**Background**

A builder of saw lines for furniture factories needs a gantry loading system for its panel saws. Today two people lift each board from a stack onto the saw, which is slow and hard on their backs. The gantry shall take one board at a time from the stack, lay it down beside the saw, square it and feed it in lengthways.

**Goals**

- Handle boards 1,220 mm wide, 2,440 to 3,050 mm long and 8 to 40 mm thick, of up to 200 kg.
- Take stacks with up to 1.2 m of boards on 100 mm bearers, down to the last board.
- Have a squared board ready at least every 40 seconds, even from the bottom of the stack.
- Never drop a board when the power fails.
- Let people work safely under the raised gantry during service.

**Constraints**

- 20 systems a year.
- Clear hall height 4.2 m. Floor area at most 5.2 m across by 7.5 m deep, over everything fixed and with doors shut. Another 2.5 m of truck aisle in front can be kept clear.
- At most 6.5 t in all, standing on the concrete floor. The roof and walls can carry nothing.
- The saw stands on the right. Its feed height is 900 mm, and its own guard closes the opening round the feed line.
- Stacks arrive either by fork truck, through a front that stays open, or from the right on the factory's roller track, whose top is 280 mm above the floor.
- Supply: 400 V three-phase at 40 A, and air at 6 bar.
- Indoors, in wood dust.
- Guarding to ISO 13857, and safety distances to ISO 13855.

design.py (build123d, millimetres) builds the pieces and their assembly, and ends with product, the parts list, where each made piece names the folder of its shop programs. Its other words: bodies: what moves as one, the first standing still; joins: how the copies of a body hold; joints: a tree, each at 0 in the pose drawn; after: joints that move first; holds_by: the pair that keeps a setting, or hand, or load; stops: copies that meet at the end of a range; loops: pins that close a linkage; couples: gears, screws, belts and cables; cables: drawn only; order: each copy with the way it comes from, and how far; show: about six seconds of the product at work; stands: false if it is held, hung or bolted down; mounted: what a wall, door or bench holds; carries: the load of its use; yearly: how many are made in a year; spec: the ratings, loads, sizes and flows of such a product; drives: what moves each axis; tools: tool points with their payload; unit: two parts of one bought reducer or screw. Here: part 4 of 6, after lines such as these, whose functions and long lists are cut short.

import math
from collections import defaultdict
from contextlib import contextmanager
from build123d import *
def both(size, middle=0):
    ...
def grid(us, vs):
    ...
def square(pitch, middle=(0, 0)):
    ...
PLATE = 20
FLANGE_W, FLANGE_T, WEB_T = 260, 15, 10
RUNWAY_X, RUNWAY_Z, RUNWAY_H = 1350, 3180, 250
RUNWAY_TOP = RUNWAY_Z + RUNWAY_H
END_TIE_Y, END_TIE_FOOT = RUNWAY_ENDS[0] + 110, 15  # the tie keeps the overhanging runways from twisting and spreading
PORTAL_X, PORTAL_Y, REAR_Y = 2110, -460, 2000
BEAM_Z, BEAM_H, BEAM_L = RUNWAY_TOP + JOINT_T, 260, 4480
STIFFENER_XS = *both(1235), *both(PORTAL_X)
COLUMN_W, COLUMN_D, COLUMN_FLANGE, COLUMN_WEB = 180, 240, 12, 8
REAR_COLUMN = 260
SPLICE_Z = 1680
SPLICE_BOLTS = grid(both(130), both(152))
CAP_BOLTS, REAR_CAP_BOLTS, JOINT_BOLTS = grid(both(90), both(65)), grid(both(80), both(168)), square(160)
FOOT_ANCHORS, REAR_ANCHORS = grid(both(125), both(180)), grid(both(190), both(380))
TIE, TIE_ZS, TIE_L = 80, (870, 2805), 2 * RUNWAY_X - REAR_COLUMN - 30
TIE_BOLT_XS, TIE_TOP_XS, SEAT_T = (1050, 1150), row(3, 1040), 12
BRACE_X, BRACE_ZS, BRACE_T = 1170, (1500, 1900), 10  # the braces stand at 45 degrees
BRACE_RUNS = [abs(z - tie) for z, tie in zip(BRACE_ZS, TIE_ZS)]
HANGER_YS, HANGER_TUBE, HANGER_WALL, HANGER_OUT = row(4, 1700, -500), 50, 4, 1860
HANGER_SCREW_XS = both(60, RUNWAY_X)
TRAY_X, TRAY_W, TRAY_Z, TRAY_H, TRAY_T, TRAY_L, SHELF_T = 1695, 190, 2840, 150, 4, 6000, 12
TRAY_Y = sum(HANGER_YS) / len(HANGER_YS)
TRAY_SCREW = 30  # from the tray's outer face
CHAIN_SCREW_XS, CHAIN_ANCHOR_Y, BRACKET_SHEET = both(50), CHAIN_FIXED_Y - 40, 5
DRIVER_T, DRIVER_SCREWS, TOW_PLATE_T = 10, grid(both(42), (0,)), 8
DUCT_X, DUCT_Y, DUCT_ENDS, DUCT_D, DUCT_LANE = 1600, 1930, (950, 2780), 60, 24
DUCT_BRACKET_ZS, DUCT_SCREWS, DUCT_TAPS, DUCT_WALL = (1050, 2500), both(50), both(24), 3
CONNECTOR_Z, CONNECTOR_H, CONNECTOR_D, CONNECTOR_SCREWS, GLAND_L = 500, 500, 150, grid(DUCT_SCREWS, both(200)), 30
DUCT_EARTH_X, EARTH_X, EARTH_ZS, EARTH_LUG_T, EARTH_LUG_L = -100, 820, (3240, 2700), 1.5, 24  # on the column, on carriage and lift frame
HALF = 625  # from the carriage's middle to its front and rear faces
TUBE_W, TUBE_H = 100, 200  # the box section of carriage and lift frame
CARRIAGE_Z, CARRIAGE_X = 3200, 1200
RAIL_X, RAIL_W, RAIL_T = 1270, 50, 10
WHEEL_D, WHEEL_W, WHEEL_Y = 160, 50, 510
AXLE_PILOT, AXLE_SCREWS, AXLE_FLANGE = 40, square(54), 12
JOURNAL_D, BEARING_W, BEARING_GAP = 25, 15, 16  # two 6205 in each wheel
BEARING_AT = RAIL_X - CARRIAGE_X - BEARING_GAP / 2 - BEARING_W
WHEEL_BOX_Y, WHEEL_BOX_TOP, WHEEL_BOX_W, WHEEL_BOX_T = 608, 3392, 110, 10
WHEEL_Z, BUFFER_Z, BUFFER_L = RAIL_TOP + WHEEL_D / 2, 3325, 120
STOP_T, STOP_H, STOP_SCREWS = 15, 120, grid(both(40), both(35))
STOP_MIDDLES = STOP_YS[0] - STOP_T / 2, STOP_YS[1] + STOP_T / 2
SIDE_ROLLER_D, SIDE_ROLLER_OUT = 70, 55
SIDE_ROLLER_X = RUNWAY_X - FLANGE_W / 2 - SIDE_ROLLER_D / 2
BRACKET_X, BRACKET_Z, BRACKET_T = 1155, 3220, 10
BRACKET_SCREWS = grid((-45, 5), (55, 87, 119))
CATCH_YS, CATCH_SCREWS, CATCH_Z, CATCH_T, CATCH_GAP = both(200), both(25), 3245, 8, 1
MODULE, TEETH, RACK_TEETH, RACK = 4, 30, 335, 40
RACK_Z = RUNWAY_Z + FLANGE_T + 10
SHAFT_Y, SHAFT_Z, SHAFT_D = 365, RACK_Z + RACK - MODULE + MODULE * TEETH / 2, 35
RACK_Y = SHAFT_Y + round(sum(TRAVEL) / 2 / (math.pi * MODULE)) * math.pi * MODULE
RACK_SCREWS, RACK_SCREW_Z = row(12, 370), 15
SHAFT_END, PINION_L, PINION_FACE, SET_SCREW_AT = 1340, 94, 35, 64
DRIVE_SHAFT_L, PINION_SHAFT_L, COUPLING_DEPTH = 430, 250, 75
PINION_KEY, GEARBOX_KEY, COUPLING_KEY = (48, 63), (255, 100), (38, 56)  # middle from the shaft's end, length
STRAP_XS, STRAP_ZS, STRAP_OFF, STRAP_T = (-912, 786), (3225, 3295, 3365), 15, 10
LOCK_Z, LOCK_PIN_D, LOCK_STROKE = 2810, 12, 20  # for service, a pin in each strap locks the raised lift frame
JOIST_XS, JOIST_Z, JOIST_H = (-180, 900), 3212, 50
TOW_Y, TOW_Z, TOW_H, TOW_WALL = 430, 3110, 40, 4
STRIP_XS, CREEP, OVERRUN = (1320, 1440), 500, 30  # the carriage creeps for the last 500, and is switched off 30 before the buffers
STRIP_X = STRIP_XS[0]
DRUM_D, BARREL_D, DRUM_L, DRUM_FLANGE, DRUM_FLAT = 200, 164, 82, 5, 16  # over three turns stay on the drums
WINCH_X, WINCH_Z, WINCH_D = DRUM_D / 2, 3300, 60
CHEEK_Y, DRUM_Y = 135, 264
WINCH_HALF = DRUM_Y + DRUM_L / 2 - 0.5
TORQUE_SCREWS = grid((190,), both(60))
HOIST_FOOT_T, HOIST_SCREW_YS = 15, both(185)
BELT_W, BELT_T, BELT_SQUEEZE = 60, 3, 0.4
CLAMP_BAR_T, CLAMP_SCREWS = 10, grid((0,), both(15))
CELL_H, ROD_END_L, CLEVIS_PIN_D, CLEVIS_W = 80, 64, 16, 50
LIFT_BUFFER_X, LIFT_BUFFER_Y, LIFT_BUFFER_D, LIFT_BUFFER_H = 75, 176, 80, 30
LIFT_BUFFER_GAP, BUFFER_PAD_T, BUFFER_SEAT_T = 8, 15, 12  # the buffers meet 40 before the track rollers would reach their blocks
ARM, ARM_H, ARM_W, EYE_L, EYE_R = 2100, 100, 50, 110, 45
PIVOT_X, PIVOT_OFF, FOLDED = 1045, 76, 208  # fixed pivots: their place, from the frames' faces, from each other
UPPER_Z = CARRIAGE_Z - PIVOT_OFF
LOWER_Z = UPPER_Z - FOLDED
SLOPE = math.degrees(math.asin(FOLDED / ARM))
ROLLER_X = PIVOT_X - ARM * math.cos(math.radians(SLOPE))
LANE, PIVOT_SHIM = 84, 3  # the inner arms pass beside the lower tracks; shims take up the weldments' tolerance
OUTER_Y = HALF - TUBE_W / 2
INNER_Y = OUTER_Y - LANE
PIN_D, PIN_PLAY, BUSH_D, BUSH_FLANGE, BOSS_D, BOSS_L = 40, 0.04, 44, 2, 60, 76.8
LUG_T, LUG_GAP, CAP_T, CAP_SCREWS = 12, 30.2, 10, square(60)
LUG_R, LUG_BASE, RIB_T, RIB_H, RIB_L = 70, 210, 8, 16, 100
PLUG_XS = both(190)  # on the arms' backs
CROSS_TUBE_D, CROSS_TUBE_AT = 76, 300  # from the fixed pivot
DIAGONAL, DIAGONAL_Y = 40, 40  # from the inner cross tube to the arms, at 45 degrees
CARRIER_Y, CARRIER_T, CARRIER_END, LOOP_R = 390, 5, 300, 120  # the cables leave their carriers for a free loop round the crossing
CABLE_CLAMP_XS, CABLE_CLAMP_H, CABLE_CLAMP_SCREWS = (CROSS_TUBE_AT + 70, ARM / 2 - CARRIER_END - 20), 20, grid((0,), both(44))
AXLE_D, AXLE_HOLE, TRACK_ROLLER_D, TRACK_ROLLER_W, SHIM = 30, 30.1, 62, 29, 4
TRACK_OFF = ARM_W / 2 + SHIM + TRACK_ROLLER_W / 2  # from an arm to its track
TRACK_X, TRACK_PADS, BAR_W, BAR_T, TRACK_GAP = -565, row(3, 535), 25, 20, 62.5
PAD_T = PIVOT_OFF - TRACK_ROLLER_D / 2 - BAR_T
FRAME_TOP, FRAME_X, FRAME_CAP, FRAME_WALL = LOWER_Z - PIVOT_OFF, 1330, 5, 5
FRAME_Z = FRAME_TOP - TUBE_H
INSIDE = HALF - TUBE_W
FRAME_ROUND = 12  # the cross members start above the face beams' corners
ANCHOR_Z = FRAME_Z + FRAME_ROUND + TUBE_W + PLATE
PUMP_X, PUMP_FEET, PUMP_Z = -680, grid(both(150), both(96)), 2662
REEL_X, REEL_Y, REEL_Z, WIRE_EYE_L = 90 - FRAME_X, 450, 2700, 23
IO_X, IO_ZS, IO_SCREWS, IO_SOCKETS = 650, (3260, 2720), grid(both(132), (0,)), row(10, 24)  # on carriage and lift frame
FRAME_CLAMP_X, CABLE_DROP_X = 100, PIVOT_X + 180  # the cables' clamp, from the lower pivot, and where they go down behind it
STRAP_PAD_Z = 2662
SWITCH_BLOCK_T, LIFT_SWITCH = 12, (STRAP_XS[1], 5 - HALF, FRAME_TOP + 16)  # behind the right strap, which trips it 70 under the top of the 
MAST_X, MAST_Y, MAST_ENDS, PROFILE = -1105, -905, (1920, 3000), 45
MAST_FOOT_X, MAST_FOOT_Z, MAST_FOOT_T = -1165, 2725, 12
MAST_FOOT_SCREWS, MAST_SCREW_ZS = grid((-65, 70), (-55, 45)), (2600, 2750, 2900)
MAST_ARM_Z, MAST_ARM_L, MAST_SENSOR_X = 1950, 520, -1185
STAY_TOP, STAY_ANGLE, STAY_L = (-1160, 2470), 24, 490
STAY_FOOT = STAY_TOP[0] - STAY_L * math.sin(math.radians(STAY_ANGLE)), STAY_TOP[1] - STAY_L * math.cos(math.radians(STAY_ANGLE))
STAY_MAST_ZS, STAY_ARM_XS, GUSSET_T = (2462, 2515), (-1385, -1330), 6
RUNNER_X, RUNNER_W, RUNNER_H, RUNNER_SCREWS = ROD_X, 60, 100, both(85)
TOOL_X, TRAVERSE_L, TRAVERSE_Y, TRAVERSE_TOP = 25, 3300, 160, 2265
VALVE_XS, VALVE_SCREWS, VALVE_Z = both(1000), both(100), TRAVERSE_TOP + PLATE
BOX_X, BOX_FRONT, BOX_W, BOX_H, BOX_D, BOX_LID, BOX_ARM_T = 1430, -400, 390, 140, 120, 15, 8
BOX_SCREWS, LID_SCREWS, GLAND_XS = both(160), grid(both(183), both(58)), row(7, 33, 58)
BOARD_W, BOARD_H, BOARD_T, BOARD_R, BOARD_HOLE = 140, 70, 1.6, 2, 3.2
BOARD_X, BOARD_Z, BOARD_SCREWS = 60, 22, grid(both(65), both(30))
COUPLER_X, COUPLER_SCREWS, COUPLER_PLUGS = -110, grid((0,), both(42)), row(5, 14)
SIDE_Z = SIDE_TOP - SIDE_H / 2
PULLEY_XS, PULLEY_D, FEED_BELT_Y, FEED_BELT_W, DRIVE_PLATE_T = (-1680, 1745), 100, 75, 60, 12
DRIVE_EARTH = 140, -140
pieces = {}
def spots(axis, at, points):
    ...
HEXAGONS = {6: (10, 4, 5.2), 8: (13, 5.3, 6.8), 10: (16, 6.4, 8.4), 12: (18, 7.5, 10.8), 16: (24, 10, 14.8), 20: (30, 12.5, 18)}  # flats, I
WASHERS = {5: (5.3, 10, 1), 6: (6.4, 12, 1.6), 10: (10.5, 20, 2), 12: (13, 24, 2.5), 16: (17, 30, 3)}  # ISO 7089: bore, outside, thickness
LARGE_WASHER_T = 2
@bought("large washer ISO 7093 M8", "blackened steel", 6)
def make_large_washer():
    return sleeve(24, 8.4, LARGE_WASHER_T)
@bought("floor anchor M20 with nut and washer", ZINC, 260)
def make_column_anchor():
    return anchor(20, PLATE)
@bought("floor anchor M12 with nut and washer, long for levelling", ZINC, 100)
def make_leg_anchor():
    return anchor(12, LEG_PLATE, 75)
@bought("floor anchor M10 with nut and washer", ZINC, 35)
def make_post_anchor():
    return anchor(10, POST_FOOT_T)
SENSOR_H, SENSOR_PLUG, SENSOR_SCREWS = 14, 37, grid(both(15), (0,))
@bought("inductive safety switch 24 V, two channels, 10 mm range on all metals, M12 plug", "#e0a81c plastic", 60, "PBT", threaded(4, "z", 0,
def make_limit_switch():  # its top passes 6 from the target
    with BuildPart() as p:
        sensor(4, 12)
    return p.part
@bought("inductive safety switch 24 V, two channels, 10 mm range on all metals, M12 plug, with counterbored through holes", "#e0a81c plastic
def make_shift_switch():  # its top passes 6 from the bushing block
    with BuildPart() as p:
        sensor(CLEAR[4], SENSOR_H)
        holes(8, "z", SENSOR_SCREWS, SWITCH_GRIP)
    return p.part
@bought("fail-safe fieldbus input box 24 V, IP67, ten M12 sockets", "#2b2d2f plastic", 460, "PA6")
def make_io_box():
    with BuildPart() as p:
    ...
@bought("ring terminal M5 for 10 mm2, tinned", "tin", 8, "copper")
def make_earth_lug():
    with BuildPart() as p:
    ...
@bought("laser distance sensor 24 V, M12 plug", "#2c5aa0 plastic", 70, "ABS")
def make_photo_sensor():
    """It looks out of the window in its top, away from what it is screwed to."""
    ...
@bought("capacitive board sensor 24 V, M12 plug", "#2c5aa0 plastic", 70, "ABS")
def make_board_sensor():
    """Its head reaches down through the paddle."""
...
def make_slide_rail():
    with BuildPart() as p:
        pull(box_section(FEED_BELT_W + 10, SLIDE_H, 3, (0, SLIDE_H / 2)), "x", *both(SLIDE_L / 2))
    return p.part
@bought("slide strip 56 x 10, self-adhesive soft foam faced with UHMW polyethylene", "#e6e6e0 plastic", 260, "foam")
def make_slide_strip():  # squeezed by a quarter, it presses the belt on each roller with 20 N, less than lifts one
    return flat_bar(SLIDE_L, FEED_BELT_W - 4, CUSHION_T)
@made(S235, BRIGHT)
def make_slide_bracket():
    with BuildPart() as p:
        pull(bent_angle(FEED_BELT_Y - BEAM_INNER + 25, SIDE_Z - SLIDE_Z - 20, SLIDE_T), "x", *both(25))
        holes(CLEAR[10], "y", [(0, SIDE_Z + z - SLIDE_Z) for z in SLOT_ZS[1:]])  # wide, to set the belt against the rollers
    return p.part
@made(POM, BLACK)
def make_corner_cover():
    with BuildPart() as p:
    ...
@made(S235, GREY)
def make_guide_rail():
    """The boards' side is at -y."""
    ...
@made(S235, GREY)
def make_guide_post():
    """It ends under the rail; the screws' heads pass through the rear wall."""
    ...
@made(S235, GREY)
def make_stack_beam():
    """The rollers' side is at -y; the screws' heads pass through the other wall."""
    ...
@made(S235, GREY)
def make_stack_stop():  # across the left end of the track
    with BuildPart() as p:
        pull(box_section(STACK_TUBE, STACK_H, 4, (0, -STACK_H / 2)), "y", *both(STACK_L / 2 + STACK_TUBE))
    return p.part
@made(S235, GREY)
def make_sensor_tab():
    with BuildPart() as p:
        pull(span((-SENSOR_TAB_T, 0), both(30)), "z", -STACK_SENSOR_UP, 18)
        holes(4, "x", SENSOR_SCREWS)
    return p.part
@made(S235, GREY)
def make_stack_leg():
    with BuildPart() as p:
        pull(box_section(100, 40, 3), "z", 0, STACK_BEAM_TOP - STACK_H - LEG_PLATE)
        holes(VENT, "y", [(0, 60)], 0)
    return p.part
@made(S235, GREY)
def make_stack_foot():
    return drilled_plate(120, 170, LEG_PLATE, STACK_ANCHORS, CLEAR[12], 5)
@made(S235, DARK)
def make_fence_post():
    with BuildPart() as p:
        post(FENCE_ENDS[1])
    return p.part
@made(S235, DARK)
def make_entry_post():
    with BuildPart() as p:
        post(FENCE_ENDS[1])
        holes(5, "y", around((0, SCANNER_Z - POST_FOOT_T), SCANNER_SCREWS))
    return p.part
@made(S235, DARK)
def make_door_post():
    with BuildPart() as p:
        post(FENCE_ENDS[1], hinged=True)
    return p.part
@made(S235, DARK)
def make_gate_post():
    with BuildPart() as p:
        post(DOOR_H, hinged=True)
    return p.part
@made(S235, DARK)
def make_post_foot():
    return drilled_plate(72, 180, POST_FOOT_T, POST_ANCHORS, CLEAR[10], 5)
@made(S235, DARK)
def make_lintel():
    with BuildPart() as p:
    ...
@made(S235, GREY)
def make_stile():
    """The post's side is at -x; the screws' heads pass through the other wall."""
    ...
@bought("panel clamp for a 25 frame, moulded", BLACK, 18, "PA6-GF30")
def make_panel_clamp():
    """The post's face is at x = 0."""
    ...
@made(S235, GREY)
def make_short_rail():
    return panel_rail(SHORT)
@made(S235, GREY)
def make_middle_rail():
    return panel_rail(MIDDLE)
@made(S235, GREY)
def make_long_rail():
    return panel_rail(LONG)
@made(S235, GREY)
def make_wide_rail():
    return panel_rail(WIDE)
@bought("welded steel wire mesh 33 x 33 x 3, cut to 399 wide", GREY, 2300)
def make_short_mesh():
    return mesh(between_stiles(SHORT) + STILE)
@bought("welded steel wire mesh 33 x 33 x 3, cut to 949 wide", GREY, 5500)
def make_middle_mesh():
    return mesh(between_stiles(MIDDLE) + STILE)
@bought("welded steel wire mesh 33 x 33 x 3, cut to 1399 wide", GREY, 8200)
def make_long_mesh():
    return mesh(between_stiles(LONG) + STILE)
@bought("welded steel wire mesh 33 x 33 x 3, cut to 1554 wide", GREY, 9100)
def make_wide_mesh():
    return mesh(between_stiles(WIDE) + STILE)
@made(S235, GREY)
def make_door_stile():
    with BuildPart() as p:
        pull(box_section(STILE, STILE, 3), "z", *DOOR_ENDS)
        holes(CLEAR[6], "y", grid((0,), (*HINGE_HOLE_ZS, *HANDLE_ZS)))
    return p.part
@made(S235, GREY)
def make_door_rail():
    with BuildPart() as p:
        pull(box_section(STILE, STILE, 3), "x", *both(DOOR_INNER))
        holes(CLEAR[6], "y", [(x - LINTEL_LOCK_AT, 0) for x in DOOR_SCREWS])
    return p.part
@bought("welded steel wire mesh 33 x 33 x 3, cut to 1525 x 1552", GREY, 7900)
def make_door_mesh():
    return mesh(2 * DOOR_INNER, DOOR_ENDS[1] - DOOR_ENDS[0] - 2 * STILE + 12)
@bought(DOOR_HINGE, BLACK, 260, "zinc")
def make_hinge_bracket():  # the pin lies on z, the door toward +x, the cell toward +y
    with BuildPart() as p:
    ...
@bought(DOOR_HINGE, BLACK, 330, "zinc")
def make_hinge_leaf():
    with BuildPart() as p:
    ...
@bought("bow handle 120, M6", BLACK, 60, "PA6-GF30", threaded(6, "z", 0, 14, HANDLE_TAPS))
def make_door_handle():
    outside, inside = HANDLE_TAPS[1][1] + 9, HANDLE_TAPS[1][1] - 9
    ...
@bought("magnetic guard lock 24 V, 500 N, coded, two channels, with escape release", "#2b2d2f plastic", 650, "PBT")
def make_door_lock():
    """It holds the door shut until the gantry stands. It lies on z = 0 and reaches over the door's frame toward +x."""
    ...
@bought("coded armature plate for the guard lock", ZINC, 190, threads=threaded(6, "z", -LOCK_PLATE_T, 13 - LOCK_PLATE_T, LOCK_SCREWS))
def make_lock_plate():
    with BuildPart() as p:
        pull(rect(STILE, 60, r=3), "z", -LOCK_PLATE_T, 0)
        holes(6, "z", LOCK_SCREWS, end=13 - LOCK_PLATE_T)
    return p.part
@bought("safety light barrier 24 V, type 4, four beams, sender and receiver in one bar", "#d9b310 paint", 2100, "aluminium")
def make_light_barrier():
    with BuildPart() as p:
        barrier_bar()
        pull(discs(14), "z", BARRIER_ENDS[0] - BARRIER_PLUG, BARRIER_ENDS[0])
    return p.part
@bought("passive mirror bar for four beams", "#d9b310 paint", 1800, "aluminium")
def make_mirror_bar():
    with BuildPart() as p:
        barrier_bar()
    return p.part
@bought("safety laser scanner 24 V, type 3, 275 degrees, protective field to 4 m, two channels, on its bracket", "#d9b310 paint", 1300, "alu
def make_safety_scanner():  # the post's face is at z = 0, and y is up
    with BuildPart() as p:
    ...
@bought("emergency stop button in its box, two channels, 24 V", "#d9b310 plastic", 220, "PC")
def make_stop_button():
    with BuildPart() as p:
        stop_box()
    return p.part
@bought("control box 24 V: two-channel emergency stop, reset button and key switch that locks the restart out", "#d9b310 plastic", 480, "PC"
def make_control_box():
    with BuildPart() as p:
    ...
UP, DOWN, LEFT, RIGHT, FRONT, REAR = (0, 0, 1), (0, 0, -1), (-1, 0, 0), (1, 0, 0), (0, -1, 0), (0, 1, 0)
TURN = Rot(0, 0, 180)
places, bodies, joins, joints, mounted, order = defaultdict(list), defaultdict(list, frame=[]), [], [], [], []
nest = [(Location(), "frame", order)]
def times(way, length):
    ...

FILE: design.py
def moved(point, way, length):
    return tuple(p + length * v for p, v in zip(point, way))


def stand(point, way, spin=0):
    """The place at which a piece's z points that way."""
    return Location(Plane(point, x_dir=REAR if way[0] else RIGHT, z_dir=way)) * Rot(0, 0, spin)


def in_world(point):
    return [round(v, 3) + 0.0 for v in (nest[-1][0] * Pos(point)).position]


def world_way(way):
    return [round(a - b, 3) + 0.0 for a, b in zip(in_world(times(way, 1000)), in_world((0, 0, 0)))]


def place(piece, where, body=None):
    names = []
    for spot in where if isinstance(where, list) else [where]:
        places[piece].append(nest[-1][0] * (spot if isinstance(spot, Location) else Pos(spot)))
        names.append(f"{piece}-{len(places[piece])}")
    bodies[body or nest[-1][1]] += names
    return names


def step(names, way, travel=300):
    """They come from that way, along a list of moves (from their place outward), or are wound in place."""
    if way == "wound":
        how = {"in_place": way}
    elif isinstance(way, list):
        how = {"path": [[v / 1000 for v in world_way(move)] for move in way]}
    else:
        how = {"from": [v / 1000 for v in world_way(way)], "travel": travel}
    nest[-1][2].append({"put": names, **how})


def join(these, those, by):
    joins.extend([a, b, by] for a in these for b in those)


def put(piece, where, way=UP, travel=300, on=(), by="weld", body=None):
    names = place(piece, where, body)
    step(names, way, travel)
    join(names, on, by)
    return names


def put_unit(fixed, moving, where, body, way, travel=300):
    """The two parts of a bought unit, the second on another body."""
    names = place(fixed, where) + place(moving, where, body)
    step(names, way, travel)
    return names


@contextmanager
def within(at=Location(), body=None):
    nest.append((nest[-1][0] * at, body or nest[-1][1], nest[-1][2]))
    yield
    nest.pop()


@contextmanager
def group(name, way=UP, travel=500, at=Location(), body=None):
    """Built aside, then brought in as one."""
    steps = []
    nest.append((nest[-1][0] * at, body or nest[-1][1], steps))
    yield
    nest.pop()
    nest[-1][2].append({"group": name, "steps": steps})
    step(["@" + name], way, travel)

def standard(kind, norm, size):
    pieces[f"{kind} {size}"] = {"bought": f"{norm} {size}"}
    return f"{kind} {size}"


def screws(d, length, points, way, kind="Screw", then=None):
    """The heads bear on the points and look that way; then: the moves that lead out of a recess."""
    norm = {"Screw": "ISO4762", "Bolt": "ISO4017", "Sunk screw": "ISO10642"}[kind]
    return put(standard(kind, norm, f"M{d}x{length}"), [stand(p, way) for p in points], [times(way, length + 5), *then] if then else way, length + 20)


def washers(d, points, way, then=None):
    """Returns the points on their faces."""
    put(standard("Washer", "ISO7089", f"M{d}"), [stand(p, way) for p in points], [times(way, d), *then] if then else way, 2 * d)
    return [moved(p, way, WASHERS[d][2]) for p in points]


def large_washers(points, way):
    put("Large washer", [stand(p, way) for p in points], way, 16)
    return [moved(p, way, LARGE_WASHER_T) for p in points]


def nuts(d, points, way, then=None):
    return put(standard("Nut", "ISO4032", f"M{d}"), [stand(p, way) for p in points], [times(way, 2 * d), *then] if then else way, 2 * d)


def bolted(d, length, grip, points, way):
    screws(d, length, points, way, "Bolt")
    nuts(d, [moved(p, way, -grip) for p in points], times(way, -1))


EARTHS = {"column": (DUCT_X + DUCT_EARTH_X, DUCT_Y + DUCT_D / 2, DUCT_BRACKET_ZS[0]), "conveyor": (PULLEY_XS[0] + DRIVE_EARTH[0], BEAM_INNER, SIDE_Z + DRIVE_EARTH[1]),
          "carriage": (EARTH_X, INSIDE, EARTH_ZS[0]), "lift frame": (EARTH_X, INSIDE, EARTH_ZS[1])}


def earth_stud(name):
    put("Earth lug", stand(EARTHS[name], FRONT), FRONT, 30)
    put("Toothed washer", stand(moved(EARTHS[name], FRONT, EARTH_LUG_T), FRONT), FRONT, 20)
    screws(5, 8, [moved(EARTHS[name], FRONT, EARTH_LUG_T + TOOTHED_WASHER_T)], FRONT)


def anchors(piece, points, z, way=UP):
    mounted.extend(put(piece, spots("z", z, points), way, 60))


def around(centre, points):
    return [(centre[0] + u, centre[1] + v) for u, v in points]


def hinge(name, on, at, axis, **more):
    joints.append({"name": name, "type": "hinge", "on": on, "moves": name, "at": in_world(at), "axis": [v / 1000 for v in world_way(axis)], **more})


SIDES = ("left", -1), ("right", 1)
FACES = ("front", Location()), ("rear", TURN)  # each has its face at -y


def h_section(flange, web, z, base):
    middle = put(web, (0, 0, z), on=base)
    flanges = [put(flange, (0, side * (COLUMN_D - COLUMN_FLANGE) / 2, z), (0, side, 0), on=middle + base)[0] for side in (-1, 1)]
    return middle, flanges


def front_column(name):
    with group(f"{name} lower column"):
        foot = put("Column foot", (0, 0, 0))
        web, flanges = h_section("Lower flange", "Lower web", PLATE, foot)
        put("Splice plate", (0, 0, SPLICE_Z - PLATE), on=web + flanges)
    mounted.extend(foot)
    anchors("Column anchor", FOOT_ANCHORS, PLATE)
    with group(f"{name} upper column"):
        web, flanges = h_section("Upper flange", "Upper web", SPLICE_Z + PLATE, put("Splice plate", (0, 0, SPLICE_Z)))
        cap = put("Cap plate", (0, 0, BEAM_Z - PLATE), on=web + flanges)
        for flange, y in zip(flanges, both((COLUMN_D - COLUMN_FLANGE) / 2)):
            for side, turn in ((1, Location()), (-1, TURN)):
                put("Cap gusset", Pos(side * COLUMN_W / 2, y, BEAM_Z - PLATE) * turn, (side, 0, 0), on=cap + [flange])
    bolted(16, 60, 2 * PLATE, spots("z", SPLICE_Z + PLATE, SPLICE_BOLTS), UP)


def rear_column(name, side):
    inward = Pos(-side * REAR_COLUMN / 2, 0, 0) * (TURN if side > 0 else Location())

    def fittings(tube, k, brackets):
        put("Tie seat", Pos(0, 0, TIE_ZS[k] - TIE / 2) * inward, (-side, 0, 0), on=tube)
        put("Brace lug", Pos(0, (TIE - SEAT_T) / 2, BRACE_ZS[k]) * inward, (-side, 0, 0), on=tube)
        if side > 0:
            put("Duct bracket", [(DUCT_X - RUNWAY_X, DUCT_Y + DUCT_D / 2 - REAR_Y, z) for z in brackets], RIGHT, on=tube)

    with group(f"{name} rear lower column"):
        foot = put("Rear foot", (0, 0, 0))
        tube = put("Rear lower tube", (0, 0, PLATE), on=foot)
        put("Foot gusset", [turn * Pos(0, REAR_COLUMN / 2, PLATE) for _, turn in FACES], UP, 1700, on=foot + tube)
        put("Splice plate", (0, 0, SPLICE_Z - PLATE), on=tube)
        fittings(tube, 0, [*sorted({CONNECTOR_Z + z for _, z in CONNECTOR_SCREWS}), DUCT_BRACKET_ZS[0]])
    mounted.extend(foot)
    anchors("Column anchor", REAR_ANCHORS, PLATE)
    with group(f"{name} rear upper column"):
        plate = put("Splice plate", (0, 0, SPLICE_Z))
        tube = put("Rear upper tube", (0, 0, SPLICE_Z + PLATE), on=plate)
        put("Rear cap", (0, 0, RUNWAY_Z - PLATE), on=tube)
        fittings(tube, 1, DUCT_BRACKET_ZS[1:])
    bolted(16, 60, 2 * PLATE, spots("z", SPLICE_Z + PLATE, SPLICE_BOLTS), UP)


def front_columns():
    for name, side in SIDES:
        with within(Pos(side * PORTAL_X, PORTAL_Y, 0)):
            front_column(name)


def rear_frame():
    for name, side in SIDES:
        with within(Pos(side * RUNWAY_X, REAR_Y, 0)):
            rear_column(name, side)
    back = REAR_Y + TIE / 2 + BRACE_T
    for piece, tie_z, z, run, tilt in zip(("Lower brace", "Upper brace"), TIE_ZS, BRACE_ZS, BRACE_RUNS, (45, -45)):
        put("Tie", (0, REAR_Y, tie_z), FRONT)
        screws(8, 20, [(x, REAR_Y, tie_z - TIE / 2 - SEAT_T) for at in TIE_BOLT_XS for x in both(at)], DOWN, "Bolt")
        put(piece, [Pos(0, back - BRACE_T / 2, z) * turn * Pos(-BRACE_X, 0, 0) * Rot(0, tilt, 0) for _, turn in FACES], REAR)
        bolted(8, 35, BRACE_T + SEAT_T, [(x, back, z) for x in both(BRACE_X)], REAR)
        screws(8, 20, [(x, back, tie_z) for x in both(BRACE_X - run)], REAR, "Bolt")
    screws(12, 25, washers(12, [(x, REAR_Y, TIE_ZS[0] + TIE / 2) for x in TIE_TOP_XS], UP), UP, "Bolt")
    wall = DUCT_Y + DUCT_D / 2
    earth_stud("column")
    put("Connector box", (DUCT_X, wall, CONNECTOR_Z), FRONT)
    screws(6, 16, spots("y", wall + 8, around((DUCT_X, CONNECTOR_Z), CONNECTOR_SCREWS)), REAR)
    put("Cable duct", (DUCT_X, DUCT_Y, DUCT_ENDS[0]), FRONT)
    screws(6, 10, [(DUCT_X + x, wall - DUCT_WALL, z) for x, z in grid(DUCT_TAPS, DUCT_BRACKET_ZS)], FRONT, then=[times(FRONT, 80)])


def runway(name, side):
    inward, turn = (-side, 0, 0), TURN if side > 0 else Location()
    with group(f"{name} runway", (side, 0, 0), 700, Pos(side * RUNWAY_X, 0, RUNWAY_Z)):
        bottom = put("Runway bottom flange", (0, 0, 0))
        web = put("Runway web", (0, 0, 0), on=bottom)
        put("Running rail", (side * (RAIL_X - RUNWAY_X), 0, FLANGE_T), on=bottom)  # stitch welds
        top = put("Runway top flange", (0, 0, RUNWAY_H - FLANGE_T), on=web)
        for (end, _), y in zip(FACES, STOP_MIDDLES):
            with group(f"{name} {end} stop", inward, 300, Pos(0, y, BUFFER_Z - RUNWAY_Z) * turn * Pos(WEB_T / 2, 0, 0)):
                put("End stop", (STOP_T, 0, 0), RIGHT, on=put("Stop foot", (0, 0, 0)))
            screws(12, 25, spots("x", side * WEB_T / 2, around((y, BUFFER_Z - RUNWAY_Z), STOP_SCREWS)), (side, 0, 0), "Bolt")
        for out in (-1, 1):
            for length, at in ((60, PORTAL_Y), (50, END_TIE_Y)):
                screws(16, length, [(x, at + y, RUNWAY_H - FLANGE_T) for x, y in JOINT_BOLTS if out * x > 0], DOWN, "Bolt", [(out * 150, 0, 0)])
        if side > 0:
            for piece, x in zip(("Switch strip", "Final strip"), STRIP_XS):
                put(piece, (x - RUNWAY_X, 0, 0), DOWN, on=bottom)
        put("Rack", (-side * (WEB_T + RACK) / 2, RACK_Y, RACK_Z - RUNWAY_Z), inward)
        screws(10, 35, washers(10, [(side * WEB_T / 2, RACK_Y + y, RACK_Z + RACK_SCREW_Z - RUNWAY_Z) for y in RACK_SCREWS], (side, 0, 0)), (side, 0, 0), "Bolt")


def cross_beam():
    put("Joint plate", [(x, PORTAL_Y, RUNWAY_TOP) for x in both(RUNWAY_X)])
    with group("cross beam", at=Pos(0, PORTAL_Y, BEAM_Z)):
        bottom = put("Beam bottom flange", (0, 0, 0))
        web = put("Beam web", (0, 0, FLANGE_T), on=bottom)
        top = put("Beam top flange", (0, 0, BEAM_H - FLANGE_T), on=web)
        for _, turn in FACES:
            with within(turn):
                put("Stiffener", [(x, WEB_T / 2, FLANGE_T) for x in STIFFENER_XS], REAR, on=bottom + web + top)
    for side in (-1, 1):
        points = [(at + x, PORTAL_Y + y, BEAM_Z + FLANGE_T) for at in both(RUNWAY_X) for x, y in JOINT_BOLTS if side * y > 0]
        nuts(16, points, UP, [(0, side * 150, 0)])


def end_tie():
    with group("end tie", at=Pos(0, END_TIE_Y, RUNWAY_TOP)):
        put("End tie", (0, 0, END_TIE_FOOT), on=put("End tie foot", [(x, 0, 0) for x in both(RUNWAY_X)]))
    nuts(16, [(at + x, END_TIE_Y + y, RUNWAY_TOP + END_TIE_FOOT) for at in both(RUNWAY_X) for x, y in JOINT_BOLTS], UP)


def bridge_bolts():
    for side in (-1, 1):
        points = [(at + x, PORTAL_Y + y) for at in both(PORTAL_X) for x, y in CAP_BOLTS if side * y > 0]
        screws(20, 60, spots("z", BEAM_Z + FLANGE_T, points), UP, "Bolt", [(0, side * 200, 0)])
        points = [(at + x, PORTAL_Y + y) for at in both(PORTAL_X) for x, y in CAP_BOLTS if side * x > 0]
        nuts(20, spots("z", BEAM_Z - PLATE, points), DOWN, [(side * 200, 0, 0)])
        points = [(at + x, REAR_Y + y) for at in both(RUNWAY_X) for x, y in REAR_CAP_BOLTS if side * x > 0]
        screws(20, 60, spots("z", RUNWAY_Z + FLANGE_T, points), UP, "Bolt", [(side * 150, 0, 0)])
        nuts(20, spots("z", RUNWAY_Z - PLATE, points), DOWN)


def cable_tray():
    for k, y in enumerate(HANGER_YS):
        with group(f"tray hanger {k + 1}", UP, 700, Pos(0, y, 0)):
            drop = put("Tray drop", (HANGER_OUT - HANGER_TUBE / 2, 0, TRAY_Z))
            put("Tray arm", (RUNWAY_X, 0, RUNWAY_TOP), on=drop)
            put("Tray shelf", (TRAY_X, 0, TRAY_Z), DOWN, on=drop)
    screws(10, 20, spots("z", RUNWAY_TOP + HANGER_WALL, grid(HANGER_SCREW_XS, HANGER_YS)), UP, then=[times(UP, 80)])
    put("Tray side", [Pos(TRAY_X + side * TRAY_W / 2, TRAY_Y, TRAY_Z) * Rot(0, 0, side * 90) for side in (-1, 1)], FRONT, 6500)
    screws(6, 16, spots("z", TRAY_Z + TRAY_T, grid(both(TRAY_W / 2 - TRAY_SCREW, TRAY_X), HANGER_YS)), UP, "Sunk screw")
    step(place("Energy chain", (TRAY_X, 0, CHAIN_LOW)) + place("Chain driver", (DRIVER_X, TOW_Y, CHAIN_HIGH), "carriage"), FRONT, 4500)
    fixed_end = [(TRAY_X + x, CHAIN_ANCHOR_Y) for x in CHAIN_SCREW_XS]
    screws(6, 16, spots("z", TRAY_Z + TRAY_T + BRACKET_SHEET, fixed_end), UP)
    nuts(6, spots("z", TRAY_Z, fixed_end), DOWN)
    with within(body="carriage"):
        screws(6, 16, spots("x", DRIVER_X - TOW_PLATE_T, around((TOW_Y, CHAIN_HIGH), DRIVER_SCREWS)), LEFT)


def track(y, z, way):
    """Two wear bars with a block at each end, on the pads' face at z."""
    ends = grid(both(TRACK_PADS[-1], TRACK_X), (y,))
    level = lambda out: z + way[2] * out
    put("Wear bar", stand((TRACK_X, y, z), way), way)
    put("Track block", [stand(p, way) for p in spots("z", level(BAR_T), ends)], way)
    put("Wear bar", stand((TRACK_X, y, level(BAR_T + TRACK_GAP)), way), way)
    screws(10, 120, spots("z", level(2 * BAR_T + TRACK_GAP), ends), way, "Bolt")


def mirrored_pads(z, beams, way):
    """The tracks lie at the left end of both faces."""
    for beam, side, (_, turn) in zip(beams, (-1, 1), FACES):
        put("Track pad", [Pos(TRACK_X + x, side * OUTER_Y, z) * turn for x in TRACK_PADS], way, on=[beam])


def lug_ribs(lug, at):
    """Along both flanks, on the lug's outer face; at is its place."""
    out = math.copysign((LUG_T + RIB_H) / 2, at.position.Y)
    for side in (-1, 1):
        put("Lug rib", at * Rot(0, side * RIB_LEAN, 0) * Pos(side * (LUG_R - RIB_T / 2), out, 0), (0, math.copysign(1, out), 0), on=lug)


def lift_frame():
    with group("lift frame weldment"):
        beams = put("Frame beam", [turn * Pos(0, -OUTER_Y, FRAME_Z) for _, turn in FACES])
        put("Mast backing", (MAST_FOOT_X, FRAME_WALL - HALF, MAST_FOOT_Z), LEFT, 400, on=beams[:1])
        put("Frame side", [turn * Pos(50 - FRAME_X, 0, FRAME_Z) for _, turn in FACES], on=beams)
        for beam, y in zip(beams, both(OUTER_Y)):
            for side in (-1, 1):
                put("Frame cap", (side * (FRAME_X - FRAME_CAP / 2), y, FRAME_Z + TUBE_H / 2), (side, 0, 0), on=[beam])
            put("Hanger pad", [(x, y, FRAME_Z - PLATE) for x in both(RUNNER_X)], DOWN, on=[beam])
            at = Pos(PIVOT_X, y + math.copysign(LUG_GAP + LUG_T / 2, y), LOWER_Z) * Rot(0, 180, 0)
            lug_ribs(put("Pivot lug", at, on=[beam]), at)
        seat = put("Frame member", (PIVOT_X, 0, FRAME_TOP - TUBE_W), on=beams)
        put("Pivot lug", [Pos(PIVOT_X, y, LOWER_Z) * Rot(0, 180, 0) for y in both(INNER_Y - LUG_GAP - LUG_T / 2)], on=seat)
        middle = put("Frame member", (0, 0, FRAME_Z + FRAME_ROUND), on=beams)
        for y, (_, turn) in zip(both(LIFT_BUFFER_Y), FACES[::-1]):
            pad = put("Anchor pad", Pos(0, math.copysign(ANCHOR_PAD_Y, y), ANCHOR_Z - PLATE) * turn, on=middle)
            put("Buffer seat", (LIFT_BUFFER_X, y, BUFFER_SEAT_TOP - BUFFER_SEAT_T), on=put("Buffer post", (LIFT_BUFFER_X, y, ANCHOR_Z), on=pad))
        put("Pump bearer", [(PUMP_X + x, 0, PUMP_Z) for x in sorted({x for x, _ in PUMP_FEET})], DOWN, on=beams)
        mirrored_pads(FRAME_TOP, beams, UP)
        put("Switch block", LIFT_SWITCH, on=beams[:1])
    put("Limit switch", stand(LIFT_SWITCH, FRONT), FRONT)
    screws(4, 20, spots("y", LIFT_SWITCH[1] + SWITCH_BLOCK_T, around(LIFT_SWITCH[::2], SENSOR_SCREWS)), REAR)
    for y in both(OUTER_Y - TRACK_OFF):
        track(y, FRAME_TOP + PAD_T, UP)
    put("Vacuum pump", (PUMP_X, 0, PUMP_Z))
    screws(8, 20, spots("z", PUMP_Z + 10, around((PUMP_X, 0), PUMP_FEET)), UP, then=[times(UP, 300)])
    io_box(IO_ZS[1])
    earth_stud("lift frame")
    clamp = PIVOT_X + FRAME_CLAMP_X, CARRIER_Y
    put("Cable clamp", (*clamp, FRAME_TOP), UP, 40)
    screws(5, 25, spots("z", FRAME_TOP + CABLE_CLAMP_H, around(clamp, CABLE_CLAMP_SCREWS)), UP)
    wall = REEL_X
    put("Draw wire sensor", (wall, REEL_Y, REEL_Z), DOWN)
    screws(4, 12, spots("x", wall + 8, around((REEL_Y, REEL_Z), REEL_SCREWS)), RIGHT)
    put("Strap pad", [stand((x, -HALF, STRAP_PAD_Z), FRONT) for x in STRAP_XS], FRONT)
    screws(5, 16, washers(5, [(at + x, -HALF - 10, STRAP_PAD_Z) for at in STRAP_XS for x, _ in SENSOR_SCREWS], FRONT), FRONT)
    put("Lift buffer", [(LIFT_BUFFER_X, y, BUFFER_SEAT_TOP) for y in both(LIFT_BUFFER_Y)])
    for way in (FRONT, REAR):
        belt_anchor(times(way, DRUM_Y), way)


def belt_anchor(foot, out):
    """Load cell, rod end and wedge socket stand in one line under the belt."""
    clevis = moved(foot, UP, CLEVIS_Z)
    put("Load cell", moved(foot, UP, ANCHOR_Z))
    nuts(16, [moved(foot, UP, ROD_END_FOOT - HEXAGONS[16][2])], UP)
    put("Rod end", clevis)
    socket = put_unit("Wedge socket", "Belt wedge", clevis, "lift frame", UP)[:1]
    put("Clevis pin", stand(moved(clevis, out, CLEVIS_W / 2), out), out, 100)
    nuts(12, [moved(clevis, out, -CLEVIS_W / 2)], times(out, -1))
    put("Belt end", clevis, "wound", on=socket, by="clamp")


ARM_FRAMES = {"outer": (OUTER_Y, Pos(PIVOT_X, 0, UPPER_Z) * Rot(0, 180 - SLOPE, 0)), "inner": (INNER_Y, Pos(PIVOT_X, 0, LOWER_Z) * Rot(0, 180 + SLOPE, 0))}
CROSSING = (PIVOT_X + ROLLER_X) / 2, 0, (UPPER_Z + LOWER_Z) / 2


def arm_frame(name):
    lane, at = ARM_FRAMES[name]
    with group(f"{name} arms", UP, 400, at, f"{name} arms"):
        tubes, seats = [], []
        for y in both(lane):
            with group(f"{name} arm at {y:.0f}"):
                tube = put("Arm tube", (ARM / 2, y, 0))
                pivot = put("Pivot eye", (0, y, 0), LEFT, on=tube)
                put("Roller eye", Pos(ARM, y, 0) * Rot(0, 180, 0), RIGHT, on=tube)
                boss = put("Centre boss", stand((ARM / 2, y - BOSS_L / 2, 0), REAR), REAR, on=tube)
                screws(8, 12, [(ARM / 2 + x, y, -ARM_H / 2) for x in PLUG_XS], DOWN, "Bolt")
            tubes += tube
            seats += [(pivot, (0, y, 0), ARM_W / 2), (boss, (ARM / 2, y, 0), BOSS_L / 2)]
        cross = put(f"{name.capitalize()} cross tube", (CROSS_TUBE_AT, 0, 0), on=tubes)
        outward = DOWN if name == "outer" else UP
        if name == "inner":
            middle = CROSS_TUBE_AT + (CROSS_TUBE_D + DIAGONAL_RUN) / 2
            for tube, side, turn in zip(tubes, (-1, 1), (-45, 225)):
                put("Diagonal", Pos(middle, side * (DIAGONAL_Y + DIAGONAL_RUN / 2), 0) * Rot(0, 0, turn), UP, on=cross + [tube])
        put("Cable carrier", moved((0, CARRIER_Y, 0), outward, (CROSS_TUBE_D + CARRIER_T) / 2), outward, on=cross)
        clamps = [moved((x, CARRIER_Y, 0), outward, CROSS_TUBE_D / 2 + CARRIER_T) for x in CABLE_CLAMP_XS]
        put("Cable clamp", [stand(p, outward) for p in clamps], outward, 40)
        screws(5, 25, [moved((x, y + v, z), outward, CABLE_CLAMP_H) for x, y, z in clamps for _, v in CABLE_CLAMP_SCREWS], outward)
        for seat, middle, half in seats:
            for way in (FRONT, REAR):
                put("Bush", stand(moved(middle, way, half), way), way, 60, on=seat, by="press")


def capped(cap, point, way, length=35):
    put(cap, stand(point, way), way)
    screws(12, length, [moved(point, way, 8)], way, "Bolt")


def scissor():
    arm_frame("inner")
    arm_frame("outer")
    with within(body="outer arms"):
        for way in (FRONT, REAR):
            outside = moved(CROSSING, way, (OUTER_Y + INNER_Y + CENTRE_PIN_L) / 2)
            inside = moved(outside, way, -CENTRE_PIN_L)
            put("Pivot shim", stand(moved(CROSSING, way, (OUTER_Y + INNER_Y - PIVOT_SHIM) / 2), way), UP)
            put("Centre pin", stand(inside, way), way)
            capped("End washer", outside, way)
            capped("Axle cap", inside, times(way, -1))


def pivot_pins(piece, z, lane):
    for way in (FRONT, REAR):
        face = moved((PIVOT_X, 0, z), way, OUTER_Y + LUG_GAP + LUG_T)
        if piece == "Long pin":
            put("Pin sleeve", stand(moved(face, way, -LUG_T - LANE), way), RIGHT, 500)
        put("Pivot shim", [stand(moved((PIVOT_X, 0, z), way, y - PIVOT_SHIM / 2), way) for y in both(LUG_GAP - PIVOT_SHIM / 2, lane)], RIGHT, 500)  # the arm floats 0.2 each way
        with group(f"{piece.lower()} at {face[1]:.0f}", way):
            put(piece, stand(face, times(way, -1)))
            put("Keeper cap", stand(face, way), way)
            screws(10, 25, [moved(face, way, CAP_T)], way, "Sunk screw")
        screws(8, 20, spots("y", face[1] + way[1] * CAP_T, around((PIVOT_X, z), CAP_SCREWS)), way)


def roller_axles():
    for name, z in (("outer", LOWER_Z), ("inner", UPPER_Z)):
        lane, centre = ARM_FRAMES[name][0], (ROLLER_X, 0, z)
        with within(body=f"{name} arms"):
            for face, way in (("front", FRONT), ("rear", REAR)):
                path = [times(way, -70), times(LEFT, 500)]
                put("Roller shim", stand(moved(centre, way, lane - ARM_W / 2 - SHIM), way), path)
                put_unit("Track roller ring", "Track roller", stand(moved(centre, way, lane - TRACK_OFF), way), f"{name} {face} roller", path)
                hinge(f"{name} {face} roller", f"{name} arms", moved(centre, way, lane - TRACK_OFF), REAR)
            put(f"{name.capitalize()} spacer tube", centre, LEFT, 500)
            put("Roller axle", centre, FRONT, 1300)
            for way in (FRONT, REAR):
                if name == "inner":
                    put("Axle ring", stand(moved(centre, way, lane + ARM_W / 2), way), way)
                capped("Axle cap", moved(centre, way, OUTER_Y + ARM_W / 2), way)


def wheel(name):
    """Along z, from the side plate's face."""
    put("Wheel axle", (0, 0, 0))
    screws(10, 30, spots("z", AXLE_FLANGE, AXLE_SCREWS), UP)
    with group(name):
        core = put("Wheel", (0, 0, RAIL_X - CARRIAGE_X), body=name)
        join(put_unit("Wheel bearing inner", "Wheel bearing outer", (0, 0, BEARING_AT), name, DOWN)[1:], core, "press")
        put("Bearing spacer", (0, 0, BEARING_AT + BEARING_W))
        join(put_unit("Wheel bearing inner", "Wheel bearing outer", (0, 0, AXLE_END - BEARING_W), name, UP)[1:], core, "press")
    put("Axle washer", (0, 0, AXLE_END))
    screws(10, 25, [(0, 0, AXLE_END + 5)], UP)
    hinge(name, "carriage", (0, 0, RAIL_X - CARRIAGE_X), UP)


def travel_drive():
    """All keyways look toward -y."""
    on_axis = lambda x, way: stand((x, SHAFT_Y, SHAFT_Z), way, 180)
    bolts = square(TRAVEL_BEARING, (SHAFT_Y, SHAFT_Z))
    put_unit("Travel gearmotor", "Travel output", on_axis(-SIDE_INNER, RIGHT), "travel shaft", UP)
    coupling = put("Line shaft", on_axis(DRIVE_SHAFT_L - SHAFT_END - COUPLING_DEPTH, RIGHT), UP, body="travel shaft")
    for side, piece, length in ((-1, "Drive shaft", DRIVE_SHAFT_L), (1, "Pinion shaft", PINION_SHAFT_L)):
        out, at = (side, 0, 0), on_axis(side * SHAFT_END, (-side, 0, 0))
        with group(piece.lower(), out, 500, at, "travel shaft"):
            shaft = put(piece, (0, 0, 0))
            put("Coupling key", (0, 0, length - COUPLING_KEY[0]), RIGHT)
            if side < 0:
                put("Gearbox key", (0, 0, GEARBOX_KEY[0]), RIGHT)
        join(shaft, coupling, "clamp")
        join(put_unit("Travel bearing", "Travel bearing ring", on_axis(side * CARRIAGE_X, out), "travel shaft", out)[1:], shaft, "press")
        screws(12, 50, spots("x", side * (CARRIAGE_X + 16), bolts), out)
        if side > 0:
            nuts(12, spots("x", SIDE_INNER, bolts), LEFT)
        with within(at, "travel shaft"):
            put("Pinion key", (0, 0, PINION_KEY[0]), [times(RIGHT, 15), times(DOWN, 150)])
            put("Pinion", (0, 0, 0), DOWN)
            put(standard("Set screw", "ISO4026", "M8x12"), stand((0, SHAFT_D / 2 + 12, SET_SCREW_AT), REAR), REAR, 100)


def hoist():
    """The origin lies on the winding shaft."""
    feet = put("Hoist foot", [(x - WINCH_X, 0, JOIST_Z + JOIST_H - WINCH_Z) for x in JOIST_XS])
    for cheek, y in zip(put("Hoist cheek", [(0, y, 0) for y in both(CHEEK_Y + PLATE / 2)], on=feet), both(LIFT_BUFFER_Y)):
        put("Buffer pad", (LIFT_BUFFER_X - WINCH_X, y, -TUBE_H / 2 - BUFFER_PAD_T), DOWN, on=[cheek])
    put_unit("Lift gearmotor", "Lift output", stand((0, CHEEK_Y, 0), FRONT), "winch", UP, 400)
    screws(16, 45, spots("y", CHEEK_Y + PLATE, TORQUE_SCREWS), REAR, "Bolt")
    with group("winding shaft", FRONT, 700, body="winch"):
        shaft = put("Winding shaft", stand((0, WINCH_HALF, 0), FRONT))
        put("Winch key", stand((0, 0, 0), FRONT), RIGHT)
    for way in (FRONT, REAR):
        join(put_unit("Winch bearing", "Winch bearing ring", stand(times(way, CHEEK_Y + PLATE), way), "winch", way)[1:], shaft, "press")
        screws(16, 40, washers(16, spots("y", way[1] * (CHEEK_Y + 2 * PLATE), square(WINCH_BEARING)), way), way, "Bolt")
        with within(body="winch"):
            put("Drum key", stand(times(way, DRUM_Y - 2), way), [times(RIGHT, 15), times(way, 150)])
            with group(f"drum at {way[1] * DRUM_Y}", way, at=stand(times(way, DRUM_Y), way)):
                barrel = put("Drum barrel", (0, 0, -DRUM_L / 2))
                put("Drum flange", (0, 0, -BELT_W / 2 - 2 - DRUM_FLANGE), DOWN, on=barrel)
                put("Drum flange", (0, 0, BELT_W / 2 + 2), UP, on=barrel)
                put("Belt tail", (0, 0, 0), LEFT)
                put("Belt clamp", stand((CLAMP_X, 0, 0), LEFT), LEFT)
                screws(8, 25, spots("x", CLAMP_X - CLAMP_BAR_T, CLAMP_SCREWS), LEFT, "Sunk screw")
            capped("End washer", times(way, DRUM_Y + DRUM_L / 2), way)
            put("Belt coil", stand(times(way, DRUM_Y), way), "wound")


def carriage():
    with group("carriage weldment"):
        beams = put("Carriage beam", [turn * Pos(0, -OUTER_Y, CARRIAGE_Z) for _, turn in FACES])
        put("Joist", [(x, 0, JOIST_Z) for x in JOIST_XS], on=beams)
        for _, side in SIDES:
            plate = put("Side plate", (side * (CARRIAGE_X - PLATE / 2), 0, CARRIAGE_Z), (side, 0, 0), on=beams)
            put("Wheel box", [Pos(side * WHEEL_BOX_X, 0, WHEEL_BOX_TOP) * turn * Pos(0, -WHEEL_BOX_Y, 0) for _, turn in FACES], (side, 0, 0), on=plate)
        post = put("Tow post", (CARRIAGE_X - PLATE / 2, TOW_Y, TOW_Z + TOW_H), DOWN, on=plate)
        put("Tow plate", (DRIVER_X, TOW_Y, CHAIN_HIGH), RIGHT, on=put("Tow arm", (STRIP_X, TOW_Y, TOW_Z), DOWN, on=post))
        for beam, side, (_, turn) in zip(beams, (-1, 1), FACES):
            inner, outer = (Pos(PIVOT_X, side * y, UPPER_Z) for y in both(LUG_GAP + LUG_T / 2, OUTER_Y))
            lug_ribs(put("Pivot lug", [inner, outer], DOWN, on=[beam])[1:], outer)
            put("Strap packer", [turn * Pos(x, -HALF, 0) for x in STRAP_XS], (0, side, 0), on=[beam])
        mirrored_pads(CARRIAGE_Z - PAD_T, beams, DOWN)
    for y in both(INNER_Y - TRACK_OFF):
        track(y, CARRIAGE_Z - PAD_T, DOWN)
    for name, side in SIDES:
        for (face, _), y in zip(FACES, both(WHEEL_Y)):
            with within(stand((side * CARRIAGE_X, y, WHEEL_Z), (side, 0, 0))):
                wheel(f"{face} {name} wheel")
    earth_stud("carriage")
    travel_drive()
    for k, (face, turn) in enumerate(FACES):
        with within(turn):
            put("Anti lift plate", [(CARRIAGE_X, y, CATCH_Z - CATCH_DROP) for y in CATCH_YS], RIGHT)
            screws(10, 25, washers(10, [(CARRIAGE_X + CATCH_T, y + u, CATCH_Z) for y in CATCH_YS for u in CATCH_SCREWS], RIGHT), RIGHT)
            put("Buffer", [stand((x, -WHEEL_BOX_Y, BUFFER_Z), FRONT) for x in both(WHEEL_BOX_X)], FRONT)
            for name, side in SIDES:
                roller, at = f"side roller {2 * k + (side + 3) // 2}", (side * SIDE_ROLLER_X, -HALF - SIDE_ROLLER_OUT, BRACKET_Z)
                put(f"{name.capitalize()} roller bracket", (side * BRACKET_X, -HALF, BRACKET_Z), FRONT)
                screws(6, 16, [(side * (BRACKET_X + x), -HALF - BRACKET_T, BRACKET_Z + z) for x, z in BRACKET_SCREWS], FRONT)
                put_unit("Side roller stud", "Side roller", at, roller, DOWN)
                nuts(16, [moved(at, UP, BRACKET_T)], UP)
                hinge(roller, "carriage", moved(at, DOWN, 31), UP)
    with group("hoist", at=Pos(WINCH_X, 0, WINCH_Z)):
        hoist()
    screws(10, 25, spots("z", CHEEK_STEP, grid(JOIST_XS, HOIST_SCREW_YS)), UP)
    io_box(IO_ZS[0])
    for x in STRIP_XS:
        put("Limit switch", (x, TOW_Y, TOW_Z + TOW_H), [times(UP, 12), times(RIGHT, 600)])
        screws(4, 12, spots("z", TOW_Z + TOW_H - TOW_WALL, around((x, TOW_Y), SENSOR_SCREWS)), DOWN, then=[times(DOWN, 80)])
    put("Wire eye", (PLATE / 2 - CARRIAGE_X, REEL_Y, CARRIAGE_Z), DOWN, 40)


def io_box(z):
    put("Io box", stand((IO_X, INSIDE, z), FRONT), [times(FRONT, 20), times(DOWN, 300)])
    screws(5, 16, [(IO_X + x, INSIDE - 10, z) for x, _ in IO_SCREWS], FRONT)


def photo_sensor(at, screw=20, piece="Photo sensor"):
    with within(at):
        put(piece, (0, 0, 0))
        screws(4, screw, spots("z", SENSOR_H, SENSOR_SCREWS), UP)


service_locks = []


def straps():
    outside = -HALF - STRAP_OFF - STRAP_T
    for _, turn in FACES:
        with within(turn):
            put("Strap", [(x, -HALF - STRAP_OFF, 0) for x in STRAP_XS], FRONT)
            screws(10, 20, spots("y", outside, grid(STRAP_XS, STRAP_ZS)), FRONT)
            for x in STRAP_XS:
                name, at = f"service lock {len(service_locks) + 1}", (x, outside, LOCK_Z)
                service_locks.append((name, put_unit("Lock plunger", "Lock pin", stand(at, FRONT), name, FRONT, 60), in_world(at), [v / 1000 for v in world_way(REAR)]))


def mast():
    face, front = -HALF - MAST_FOOT_T, MAST_Y - PROFILE / 2
    with group("mast holder", FRONT):
        foot = put("Mast foot", (MAST_FOOT_X, -HALF, MAST_FOOT_Z))
        put("Mast web", (MAST_FACE, face, MAST_FOOT_Z), FRONT, on=foot)
        blocks = put("Mast block", [(MAST_FOOT_X - 35, face - 35, z) for z in both(125, MAST_FOOT_Z)], FRONT, on=foot)
        put("Mast pin", (MAST_FOOT_X - 35, face - 35, MAST_FOOT_Z), UP, 400, on=blocks)
    screws(10, 30, spots("y", face, around((MAST_FOOT_X, MAST_FOOT_Z), MAST_FOOT_SCREWS)), FRONT)
    put("Mast", (MAST_X, MAST_Y, 0), RIGHT)
    screws(8, 55, large_washers(spots("x", MAST_X + PROFILE / 2, grid((MAST_Y,), MAST_SCREW_ZS)), RIGHT), RIGHT)
    put("Mast arm", (MAST_FACE, MAST_Y, MAST_ARM_Z), LEFT)
    put("Axle washer", stand((MAST_X + PROFILE / 2, MAST_Y, MAST_ARM_Z), RIGHT), RIGHT)  # it spans the slot
    screws(10, 70, [(MAST_X + PROFILE / 2 + 5, MAST_Y, MAST_ARM_Z)], RIGHT)  # 6 Nm only, for the slot's lips; the stay carries the arm
    put("Mast stay", Pos(STAY_TOP[0], MAST_Y, STAY_TOP[1]) * Rot(0, STAY_ANGLE, 0), FRONT)
    put("Upper gusset", (MAST_X, front, STAY_TOP[1]), FRONT)
    put("Lower gusset", (STAY_FOOT[0], front, MAST_ARM_Z), FRONT)
    screws(8, 25, spots("y", front - GUSSET_T, [STAY_TOP, STAY_FOOT]), FRONT)
    bolts = grid((MAST_X,), STAY_MAST_ZS) + grid(STAY_ARM_XS, (MAST_ARM_Z,))
    screws(8, 65, spots("y", front - GUSSET_T, bolts), FRONT, "Bolt")
    nuts(8, large_washers(spots("y", front + PROFILE, bolts), REAR), REAR)
    photo_sensor(stand((MAST_SENSOR_X, MAST_Y, MAST_ARM_Z - PROFILE / 2), DOWN), 45)  # it measures the stack on the way to it

def terminal_box():
    put("Terminal box", (0, 0, 0))
    put("Cable gland", [stand(p, REAR) for p in spots("y", BOX_D, GLANDS)], REAR)
    floor = BOX_BACK - BOX_BOSS
    put("Interface board", stand((BOARD_X, floor, BOARD_Z), FRONT), FRONT)
    screws(3, 8, spots("y", floor - BOARD_T, BOARD_MOUNTS), FRONT)
    put("Fieldbus coupler", (COUPLER_X, floor, 0), FRONT)
    screws(4, 12, spots("y", floor - 4, COUPLER_MOUNTS), FRONT)
    put("Box lid", (0, 0, 0), FRONT)
    screws(4, 20, spots("y", 5, LID_SCREWS), FRONT)


VALVES = ("Vacuum filter", VALVE_XS[0], TRAVERSE_Y), ("Vacuum valve", VALVE_XS[1], TRAVERSE_Y), ("Air valves", VALVE_XS[1], -TRAVERSE_Y)
BOX_AT = BOX_X, BOX_FRONT, TRAVERSE_TOP + BOX_ARM_T + BOX_H / 2
